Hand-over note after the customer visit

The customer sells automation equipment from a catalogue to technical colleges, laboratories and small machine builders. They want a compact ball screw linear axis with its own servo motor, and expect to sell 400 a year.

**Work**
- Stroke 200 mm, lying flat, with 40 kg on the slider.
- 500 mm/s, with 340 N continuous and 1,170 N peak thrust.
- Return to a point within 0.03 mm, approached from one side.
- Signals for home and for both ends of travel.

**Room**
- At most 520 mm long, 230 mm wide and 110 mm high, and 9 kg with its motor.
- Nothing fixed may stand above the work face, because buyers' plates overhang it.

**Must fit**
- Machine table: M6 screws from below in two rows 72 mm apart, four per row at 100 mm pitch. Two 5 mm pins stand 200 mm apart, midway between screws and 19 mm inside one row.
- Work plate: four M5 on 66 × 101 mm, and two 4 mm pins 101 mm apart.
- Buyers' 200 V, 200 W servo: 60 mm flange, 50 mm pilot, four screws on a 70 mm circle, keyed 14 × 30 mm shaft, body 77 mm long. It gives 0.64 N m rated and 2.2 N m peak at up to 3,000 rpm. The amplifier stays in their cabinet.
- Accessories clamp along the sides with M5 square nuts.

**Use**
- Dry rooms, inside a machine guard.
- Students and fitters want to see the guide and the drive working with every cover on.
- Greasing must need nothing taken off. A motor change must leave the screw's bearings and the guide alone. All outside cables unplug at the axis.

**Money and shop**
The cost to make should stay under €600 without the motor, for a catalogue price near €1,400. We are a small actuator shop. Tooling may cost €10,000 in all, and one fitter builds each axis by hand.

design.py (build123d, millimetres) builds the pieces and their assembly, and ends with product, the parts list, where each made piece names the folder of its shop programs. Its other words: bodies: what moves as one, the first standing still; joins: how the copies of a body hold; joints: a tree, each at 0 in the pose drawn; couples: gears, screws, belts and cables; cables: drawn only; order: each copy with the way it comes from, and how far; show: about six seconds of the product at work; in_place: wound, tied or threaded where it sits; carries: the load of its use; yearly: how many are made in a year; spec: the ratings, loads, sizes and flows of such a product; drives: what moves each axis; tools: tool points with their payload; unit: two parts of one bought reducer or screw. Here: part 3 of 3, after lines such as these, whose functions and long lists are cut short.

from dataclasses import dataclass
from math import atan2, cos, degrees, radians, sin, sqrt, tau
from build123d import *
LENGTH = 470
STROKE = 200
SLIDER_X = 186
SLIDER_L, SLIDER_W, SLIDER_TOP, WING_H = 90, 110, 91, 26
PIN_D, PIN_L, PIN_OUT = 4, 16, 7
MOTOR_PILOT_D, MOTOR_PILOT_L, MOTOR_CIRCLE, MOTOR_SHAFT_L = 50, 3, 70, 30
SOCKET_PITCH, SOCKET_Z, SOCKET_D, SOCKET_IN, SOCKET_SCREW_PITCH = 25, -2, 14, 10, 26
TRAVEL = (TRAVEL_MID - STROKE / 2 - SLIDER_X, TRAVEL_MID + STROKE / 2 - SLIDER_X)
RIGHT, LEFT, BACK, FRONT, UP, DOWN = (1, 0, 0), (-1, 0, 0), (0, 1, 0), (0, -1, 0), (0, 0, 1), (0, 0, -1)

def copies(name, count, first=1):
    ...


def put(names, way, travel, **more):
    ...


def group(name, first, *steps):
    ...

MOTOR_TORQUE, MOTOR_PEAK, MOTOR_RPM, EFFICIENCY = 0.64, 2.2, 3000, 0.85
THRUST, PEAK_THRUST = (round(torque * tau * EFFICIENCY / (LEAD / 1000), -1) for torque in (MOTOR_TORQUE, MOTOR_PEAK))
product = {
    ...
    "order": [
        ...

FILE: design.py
        # All that joins the cover's leads to the axis is done last, through the hatch, and undone there for a change of motor.
        {"put": ["Sensor socket-1"], "path": [[45, 0, 0], [0, SOCKET_PITCH, 0], [0, 0, 70]]},
        put(copies("Socket screw", 2), LEFT, 25),
        *[put(name, LEFT, 15) for name in ("Earth washer-1", "Earth lug-1", "Earth screw-1")],
        put(["Power plug-1", "Encoder plug-1"], UP, 20),
        put(copies("Plug screw", 4), UP, 25),
        group("case", "Belt case-1",
              put("Case side-1", FRONT, 20), put("Case side-2", BACK, 20),
              put(copies("Clinch nut", 4), DOWN, 10), put(copies("Clinch nut", 4, 5), LEFT, 10),
              put("Top window-1", UP, 20), put(copies("Case window screw", 4), UP, 20),
              put("End window-1", RIGHT, 20), put(copies("Case window screw", 4, 5), RIGHT, 20)),
        put("@case", RIGHT, 55),
        put(copies("Case screw", 2), FRONT, 20),
        put(copies("Case screw", 2, 3), BACK, 20),
        put(["Short trim-1", "Long trim-1"], FRONT, 5),
        put(["Short trim-2", "Long trim-2"], BACK, 5),
        put("Side window-1", FRONT, 20),
        put("Side window-2", BACK, 20),
        put(copies("Side window screw", 2), FRONT, 20),
        put(copies("Side window screw", 2, 3), BACK, 20),
    ],
    "show": [
        {"move": {"travel": TRAVEL[1]}, "seconds": 1.6},
        {"move": {"travel": TRAVEL[0]}, "seconds": 2.4},
        {"move": {"travel": TRAVEL[0] + STROKE / 2}, "seconds": 1.3},
        {"move": {"travel": 0}, "seconds": 0.7},
    ],
    "spec": {
        "size": [LENGTH, None, SLIDER_TOP + PIN_OUT],  # without the heads of the end window's screws
        "grams": 7300,  # an estimate: 6.4 kg for the axis and 0.9 kg for its motor
        "volts": 200,
        "watts": 200,
        "mates": [["Motor plate-1", f"PCD {MOTOR_CIRCLE}"], ["Slider-1", "M5"], ["Base-1", "M6"]],
        "loads": [{"on": "Slider-1", "newtons": PEAK_THRUST, "way": RIGHT, "at": [SLIDER_X, 0, SLIDER_TOP]},
                  {"joint": "rotor", "newton_metres": MOTOR_PEAK}],
    },
}
